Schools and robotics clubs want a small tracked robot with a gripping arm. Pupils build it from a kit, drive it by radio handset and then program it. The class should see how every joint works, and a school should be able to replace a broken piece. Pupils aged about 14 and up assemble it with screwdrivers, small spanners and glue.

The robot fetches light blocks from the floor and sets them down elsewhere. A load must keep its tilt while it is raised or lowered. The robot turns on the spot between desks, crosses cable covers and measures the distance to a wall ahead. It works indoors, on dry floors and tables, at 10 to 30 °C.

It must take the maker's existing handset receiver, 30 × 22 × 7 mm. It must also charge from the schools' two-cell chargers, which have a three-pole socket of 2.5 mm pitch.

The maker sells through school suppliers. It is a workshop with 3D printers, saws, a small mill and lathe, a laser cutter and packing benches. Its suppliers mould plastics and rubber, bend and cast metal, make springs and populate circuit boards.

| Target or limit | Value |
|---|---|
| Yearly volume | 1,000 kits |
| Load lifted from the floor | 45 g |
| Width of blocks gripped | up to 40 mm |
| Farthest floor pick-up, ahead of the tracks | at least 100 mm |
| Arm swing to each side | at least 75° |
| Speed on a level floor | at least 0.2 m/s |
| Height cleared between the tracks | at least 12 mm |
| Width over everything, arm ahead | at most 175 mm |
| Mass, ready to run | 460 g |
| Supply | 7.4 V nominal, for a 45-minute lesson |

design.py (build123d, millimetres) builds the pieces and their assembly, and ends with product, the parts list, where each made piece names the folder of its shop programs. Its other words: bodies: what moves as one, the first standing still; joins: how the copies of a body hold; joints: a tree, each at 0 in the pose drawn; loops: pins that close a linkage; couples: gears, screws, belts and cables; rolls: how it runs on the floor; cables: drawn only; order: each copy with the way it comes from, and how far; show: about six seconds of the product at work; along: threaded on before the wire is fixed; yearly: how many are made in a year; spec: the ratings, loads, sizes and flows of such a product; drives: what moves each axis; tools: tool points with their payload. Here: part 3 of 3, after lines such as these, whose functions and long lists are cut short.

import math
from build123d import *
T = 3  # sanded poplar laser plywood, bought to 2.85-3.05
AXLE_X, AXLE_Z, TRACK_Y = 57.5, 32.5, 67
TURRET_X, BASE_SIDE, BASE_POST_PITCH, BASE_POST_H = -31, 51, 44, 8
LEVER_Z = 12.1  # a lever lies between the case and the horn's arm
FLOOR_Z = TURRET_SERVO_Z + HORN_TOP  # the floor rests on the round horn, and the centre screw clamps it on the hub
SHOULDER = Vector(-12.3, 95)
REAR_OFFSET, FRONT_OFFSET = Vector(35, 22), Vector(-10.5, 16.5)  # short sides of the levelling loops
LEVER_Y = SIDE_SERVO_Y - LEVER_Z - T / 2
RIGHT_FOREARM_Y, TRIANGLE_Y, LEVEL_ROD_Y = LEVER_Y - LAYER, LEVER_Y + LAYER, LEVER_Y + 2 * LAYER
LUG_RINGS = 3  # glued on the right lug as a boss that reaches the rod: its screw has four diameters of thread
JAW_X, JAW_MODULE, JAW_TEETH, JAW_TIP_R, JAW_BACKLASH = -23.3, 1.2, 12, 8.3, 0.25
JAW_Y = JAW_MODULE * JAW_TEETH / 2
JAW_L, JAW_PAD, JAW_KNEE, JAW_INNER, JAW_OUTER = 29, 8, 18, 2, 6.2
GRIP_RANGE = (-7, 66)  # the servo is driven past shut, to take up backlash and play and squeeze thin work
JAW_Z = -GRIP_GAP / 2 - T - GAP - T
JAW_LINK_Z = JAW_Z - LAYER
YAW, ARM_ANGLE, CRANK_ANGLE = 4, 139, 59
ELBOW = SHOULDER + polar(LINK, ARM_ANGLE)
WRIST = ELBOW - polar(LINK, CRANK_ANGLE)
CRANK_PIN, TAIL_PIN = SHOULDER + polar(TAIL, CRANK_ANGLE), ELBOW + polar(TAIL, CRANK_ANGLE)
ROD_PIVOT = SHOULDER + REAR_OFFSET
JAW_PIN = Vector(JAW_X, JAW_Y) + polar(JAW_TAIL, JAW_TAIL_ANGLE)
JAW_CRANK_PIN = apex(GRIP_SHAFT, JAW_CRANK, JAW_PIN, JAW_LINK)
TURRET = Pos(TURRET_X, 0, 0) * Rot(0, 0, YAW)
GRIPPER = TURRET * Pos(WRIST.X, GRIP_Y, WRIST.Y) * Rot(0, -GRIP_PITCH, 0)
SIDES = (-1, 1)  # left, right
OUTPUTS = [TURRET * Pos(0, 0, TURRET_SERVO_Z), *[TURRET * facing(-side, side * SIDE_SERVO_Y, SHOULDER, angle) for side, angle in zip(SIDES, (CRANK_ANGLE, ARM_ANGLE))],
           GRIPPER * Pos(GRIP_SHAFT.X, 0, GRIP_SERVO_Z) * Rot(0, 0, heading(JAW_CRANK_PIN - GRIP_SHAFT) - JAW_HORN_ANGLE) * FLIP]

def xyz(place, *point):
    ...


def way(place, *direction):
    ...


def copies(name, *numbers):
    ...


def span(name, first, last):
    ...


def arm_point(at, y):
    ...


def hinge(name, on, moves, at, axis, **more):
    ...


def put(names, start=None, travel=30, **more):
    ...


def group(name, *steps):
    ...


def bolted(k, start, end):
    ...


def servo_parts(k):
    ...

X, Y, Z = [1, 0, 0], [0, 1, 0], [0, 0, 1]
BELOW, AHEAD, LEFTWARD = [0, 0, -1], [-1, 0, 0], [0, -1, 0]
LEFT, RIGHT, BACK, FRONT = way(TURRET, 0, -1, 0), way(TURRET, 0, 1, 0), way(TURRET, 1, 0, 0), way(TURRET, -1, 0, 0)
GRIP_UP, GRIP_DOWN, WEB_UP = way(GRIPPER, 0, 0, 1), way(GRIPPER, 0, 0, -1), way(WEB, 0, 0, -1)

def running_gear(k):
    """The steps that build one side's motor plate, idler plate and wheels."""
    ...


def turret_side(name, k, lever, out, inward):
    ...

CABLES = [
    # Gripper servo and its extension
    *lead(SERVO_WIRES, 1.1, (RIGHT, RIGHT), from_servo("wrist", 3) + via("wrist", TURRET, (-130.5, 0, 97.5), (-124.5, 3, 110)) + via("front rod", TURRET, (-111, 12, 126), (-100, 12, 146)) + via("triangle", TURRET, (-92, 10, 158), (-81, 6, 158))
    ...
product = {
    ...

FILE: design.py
    "joints": [
        *[hinge(f"{name} {wheel}", "frame", f"{name} {body}", [x, side * TRACK_Y, AXLE_Z], [0, -1, 0]) for side, name in zip(SIDES, ("left", "right")) for wheel, body, x in (("track", "drive wheel", AXLE_X), ("idler", "idler", -AXLE_X))],
        # The servos' ranges are the controller's, with no stops. Shoulder and elbow are coupled: it keeps the upper arm
        # 35 to 150 degrees ahead of the crank, or the links would fold and the gripper meet the turret. With the turret
        # more than 30 degrees aside it keeps the crank within 65 degrees of level, or the gripper would meet a track
        hinge("turret", "frame", "turret", [TURRET_X, 0, FLOOR_Z], Z, range=[-90 - YAW, 90 - YAW]),
        hinge("shoulder", "turret", "upper arm", arm_point(SHOULDER, LEVER_Y), LEFT, range=[85 - ARM_ANGLE, 175 - ARM_ANGLE]),
        hinge("elbow", "turret", "crank", arm_point(SHOULDER, -LEVER_Y), LEFT, range=[-5 - CRANK_ANGLE, 80 - CRANK_ANGLE]),
        hinge("crank pin", "crank", "elbow rod", arm_point(CRANK_PIN, -LEVER_Y), LEFT),
        hinge("forearm", "upper arm", "forearm", arm_point(ELBOW, -LEVER_Y), LEFT),
        hinge("right forearm", "upper arm", "right forearm", arm_point(ELBOW, LEVER_Y), LEFT),
        hinge("triangle", "upper arm", "triangle", arm_point(ELBOW, TRIANGLE_Y), LEFT),
        hinge("rear rod", "turret", "rear rod", arm_point(ROD_PIVOT, LEVEL_ROD_Y), LEFT),
        hinge("front rod", "triangle", "front rod", arm_point(ELBOW + FRONT_OFFSET, LEVEL_ROD_Y), LEFT),
        hinge("wrist", "forearm", "wrist", arm_point(WRIST, -LEVER_Y), LEFT),
        hinge("grip", "wrist", "jaw crank", xyz(OUTPUTS[3], 0, 0, LEVER_Z), GRIP_DOWN, range=list(GRIP_RANGE)),
        hinge("jaw link", "jaw crank", "jaw link", xyz(GRIPPER, JAW_CRANK_PIN.X, JAW_CRANK_PIN.Y, JAW_LINK_Z), GRIP_UP),
        *[hinge(name, "wrist", name, xyz(GRIPPER, JAW_X, side * JAW_Y, JAW_Z + T), GRIP_UP) for side, name in zip(SIDES, ("left jaw", "right jaw"))],
    ],
    "loops": [
        {"between": ["elbow rod", "forearm"], "at": arm_point(TAIL_PIN, -LEVER_Y), "axis": LEFT},
        {"between": ["rear rod", "triangle"], "at": arm_point(ELBOW + REAR_OFFSET, LEVEL_ROD_Y), "axis": LEFT},
        {"between": ["front rod", "wrist"], "at": arm_point(WRIST + FRONT_OFFSET, LEVEL_ROD_Y), "axis": LEFT},
        {"between": ["right forearm", "wrist"], "at": arm_point(WRIST, RIGHT_FOREARM_Y), "axis": LEFT},
        {"between": ["jaw link", "right jaw"], "at": xyz(GRIPPER, JAW_PIN.X, JAW_PIN.Y, JAW_Z), "axis": GRIP_UP},
    ],
    "couples": [
        {"follows": "left jaw", "drive": "right jaw", "ratio": -1, "between": ["Left jaw-1", "Right jaw-1"]},
        # The track lies on the discs, but it is the sprocket's teeth between them that drive its lugs
        *[{"follows": f"{name} idler", "drive": f"{name} track", "between": [f"Outer disc-{k + 2}", f"Outer disc-{k}"], "belt": f"Track-{k}"} for k, name in ((1, "left"), (2, "right"))],
    ],
    # Rated is a third of the stall torque (0.17 and 0.18 N m); peak is the stall torque, or for the tracks what the current limit leaves of it.
    # With 45 g near the floor the shoulder works at 0.073 N m, over rated and well under peak: that load is for lifting, and is carried with the arm drawn in
    "drives": [
        *[{"joint": f"{name} track", "by": [f"Gearbox-{k}", f"Motor shaft-{k}"], "rated": 0.055, "peak": 0.115, "speed": 480} for k, name in ((1, "left"), (2, "right"))],
        *[{"joint": name, "by": [f"Servo case-{k}", f"Servo output-{k}"], "rated": 0.06, "peak": 0.18, "speed": 600} for k, name in enumerate(("turret", "elbow", "shoulder", "grip"), 1)],
    ],
    "tools": [{"on": "Left jaw-1", "at": xyz(GRIPPER, JAW_X - JAW_L + JAW_PAD / 2, -1, JAW_Z + T / 2), "payload_kg": 0.045}],
    "rolls": {"along": AHEAD, "wheels": [["left track", "Outer disc-1"], ["right track", "Outer disc-2"]]},  # all four wheels roll on the inside of the tracks, which lie on the floor
    "cables": CABLES,
    "order": [  # each lead goes in with its unit and is threaded before the next plate closes its way; the servos are centred first
        put("Bottom plate-1"),
        *running_gear(1)[0], *running_gear(2)[0],
        group("front plate", put("End plate-1"), put(["Ultrasonic board-1", *copies("Ultrasonic transducer", 1, 2)], X), put(copies("Chassis nut", 1, 2, 5, 6), AHEAD)), put("@front plate", Z),
        group("rear plate", put("End plate-2"), put(copies("Chassis nut", 3, 4, 7, 8), X)), put("@rear plate", Z),
        put(span("Chassis screw", 5, 8), BELOW),
        group("deck", put("Deck-1"), put(span("Post screw", 1, 7), BELOW), put(span("Base post", 1, 4) + span("Rear post", 1, 3), Z)), put("@deck", Z),
        put(span("Chassis screw", 1, 4) + span("Chassis screw", 9, 12), Z),
        *running_gear(1)[1], *running_gear(2)[1],
        group("arm base", put("Base plate-1"), put("Collar-4", BELOW), put(servo_parts(1), BELOW), put("Collar-1", BELOW),
              put(copies("Base screw", 1, 2), BELOW), put(copies("Base nut", 1, 2), Z)), put("@arm base", Z, 40),
        put(span("Post screw", 8, 11), Z),
        group("turret",
              put("Bracket-1"), put("Left beam-1", LEFT), put("Shoulder bolt-1", LEFT), put("Lock nut-8", RIGHT), put("Cross plate-1", FRONT), put("Cross plate-2", BACK), put(copies("Turret nut", 2, 5), FRONT), put(copies("Turret nut", 3, 6), BACK),
              turret_side("left side", 2, "Crank-1", LEFT, RIGHT), put("@left side", LEFT, 50),
              group("floor", put("Turret floor-1"), put("Turret horn-1", BELOW), put(span("Lever screw", 4, 7), Z), put(copies("Turret nut", 1, 4), Z)), put("@floor", RIGHT, 60),
              put(span("Turret screw", 1, 3), LEFT),
              group("web", put("Web-1"), put(copies("Web nut", 1, 2), WEB_UP)), put("@web", RIGHT, 40), put("Web screw-1", LEFT),
              turret_side("right side", 3, "Right beam-1", RIGHT, LEFT), put("@right side", RIGHT, 50),
              put([*span("Turret screw", 4, 6), "Web screw-2"], RIGHT)),
        put("@turret", Z), put("Centre screw-1", Z, 60),
        put("Spacer ring-1", LEFT), put("Left forearm-1", LEFT), put("Elbow bolt-1", LEFT), put("Lock nut-9", RIGHT, 8), put("Rod-1", LEFT), *bolted(1, LEFT, RIGHT), *bolted(2, LEFT, RIGHT),
        group("gripper",
              put("Gripper base-1"), put(servo_parts(4), GRIP_UP), put(copies("Ear pad", 1, 2), GRIP_UP), put("Gripper collar-1", GRIP_UP), put("Left lug-1", LEFT),
              group("right lug", put("Right lug-1"), *[put(ring, RIGHT) for ring in span("Lug ring", 1, LUG_RINGS)], put("Right forearm-1", RIGHT), put("Wrist bolt-1", LEFT), put("Lock nut-11", RIGHT, 8)), put("@right lug", RIGHT),
              put(copies("Gripper screw", 1, 3, 4), GRIP_UP), put(copies("Gripper nut", 1, 3, 4), GRIP_DOWN), put("Gripper screw-2", GRIP_DOWN), put("Gripper nut-2", path=[way(GRIPPER, 0, 0, 3), way(GRIPPER, -20, 0, 0)]),
              put("Left jaw-1", GRIP_DOWN), *bolted(5, GRIP_UP, GRIP_DOWN),
              group("jaw linkage", put("Jaw crank-1"), put("Horn-3", GRIP_DOWN), put("Lever screw-3", GRIP_UP), put("Jaw link-1", GRIP_UP), put("Jaw bolt-1", GRIP_UP), put("Lock nut-7", GRIP_DOWN, 8),
                    put("Right jaw-1", GRIP_UP), *bolted(4, GRIP_UP, GRIP_DOWN)),
              put("@jaw linkage", GRIP_DOWN), put("Horn screw-3", GRIP_DOWN), *bolted(6, GRIP_UP, GRIP_DOWN)),
        put("@gripper", FRONT, 60), put("Wrist washer-1", LEFT), put("Wrist screw-1", LEFT),
        put("Triangle-1", RIGHT), put("Elbow bolt-2", RIGHT), put("Lock nut-10", path=[way(TURRET, 0, -5, 0), way(TURRET, -30, 0, 0)]),
        put("Rod-2", Z, 60), *bolted(3, LEFT, RIGHT), put("Pivot screw-1", RIGHT),
        put("Lug washer-1", RIGHT), put("Rod-3", RIGHT), put(["Pivot screw-2", "Lug screw-1"], RIGHT),
        group("rear deck", put("Rear deck-1"), put("Power switch-1", Z), put("Switch nut-1", BELOW), put("Receiver pad-1", BELOW), put("Receiver-1", BELOW),
              put(span("Board spacer", 1, 4), Z), put(span("Board nut", 1, 4), BELOW)),
        put("@rear deck", Z, 40), put(span("Post screw", 12, 14), Z),
        group("board", put("Control board-1"), *[put(header, Z) for header in span("Servo header", 1, 4)], put(["Receiver header-1", "Sensor header-1", "Rail socket-1", "Battery socket-1", *span("Motor socket", 1, 2)], Z)),
        put("@board", Z), put(span("Board screw", 1, 4), Z),
        put(["Battery pad-1", "Module pad-1"], Z), put("Battery-1", Z),
        put(["Step-down board-1", "Step-down choke-1", "Step-down regulator-1", "Step-down trimmer-1", *copies("Step-down capacitor", 1, 2)], Z),
        put("Extension connector-1", WEB_UP, 20), put("Extension connector-2", LEFT, 20), put("Extension connector-3", path=[[-2, 0, 0], [0, 0, 40]]), put("Pack connector-1", X), put("Charge plug-1", Z),
        *[put(plug, Z) for plug in span("Servo plug", 1, 4)], put(["Receiver plug-1", "Sensor plug-1", "Rail plug-1", "Battery plug-1", *span("Motor plug", 1, 2)], Z),
        put(span("Cable tie", 1, 2), in_place="tied"),
    ],
    "show": [
        {"move": {"roll": 120, "grip": GRIP_RANGE[1]}, "seconds": 1.1},
        {"move": {"shoulder": 30, "elbow": 8}, "seconds": 0.8},
        {"move": {"grip": 12}, "seconds": 0.5},
        {"move": {"shoulder": -35, "elbow": -40}, "seconds": 1},
        {"move": {"turret": 60}, "seconds": 0.8},
        {"move": {"shoulder": 10, "elbow": -5}, "seconds": 0.7},
        {"move": {"grip": GRIP_RANGE[1]}, "seconds": 0.4},
        {"move": {"turret": 0, "shoulder": 0, "elbow": 0, "grip": 0, "roll": 0}, "seconds": 1.1},
    ],
    "spec": {"size": [None, 150, None], "grams": 460, "volts": 7.4},
}
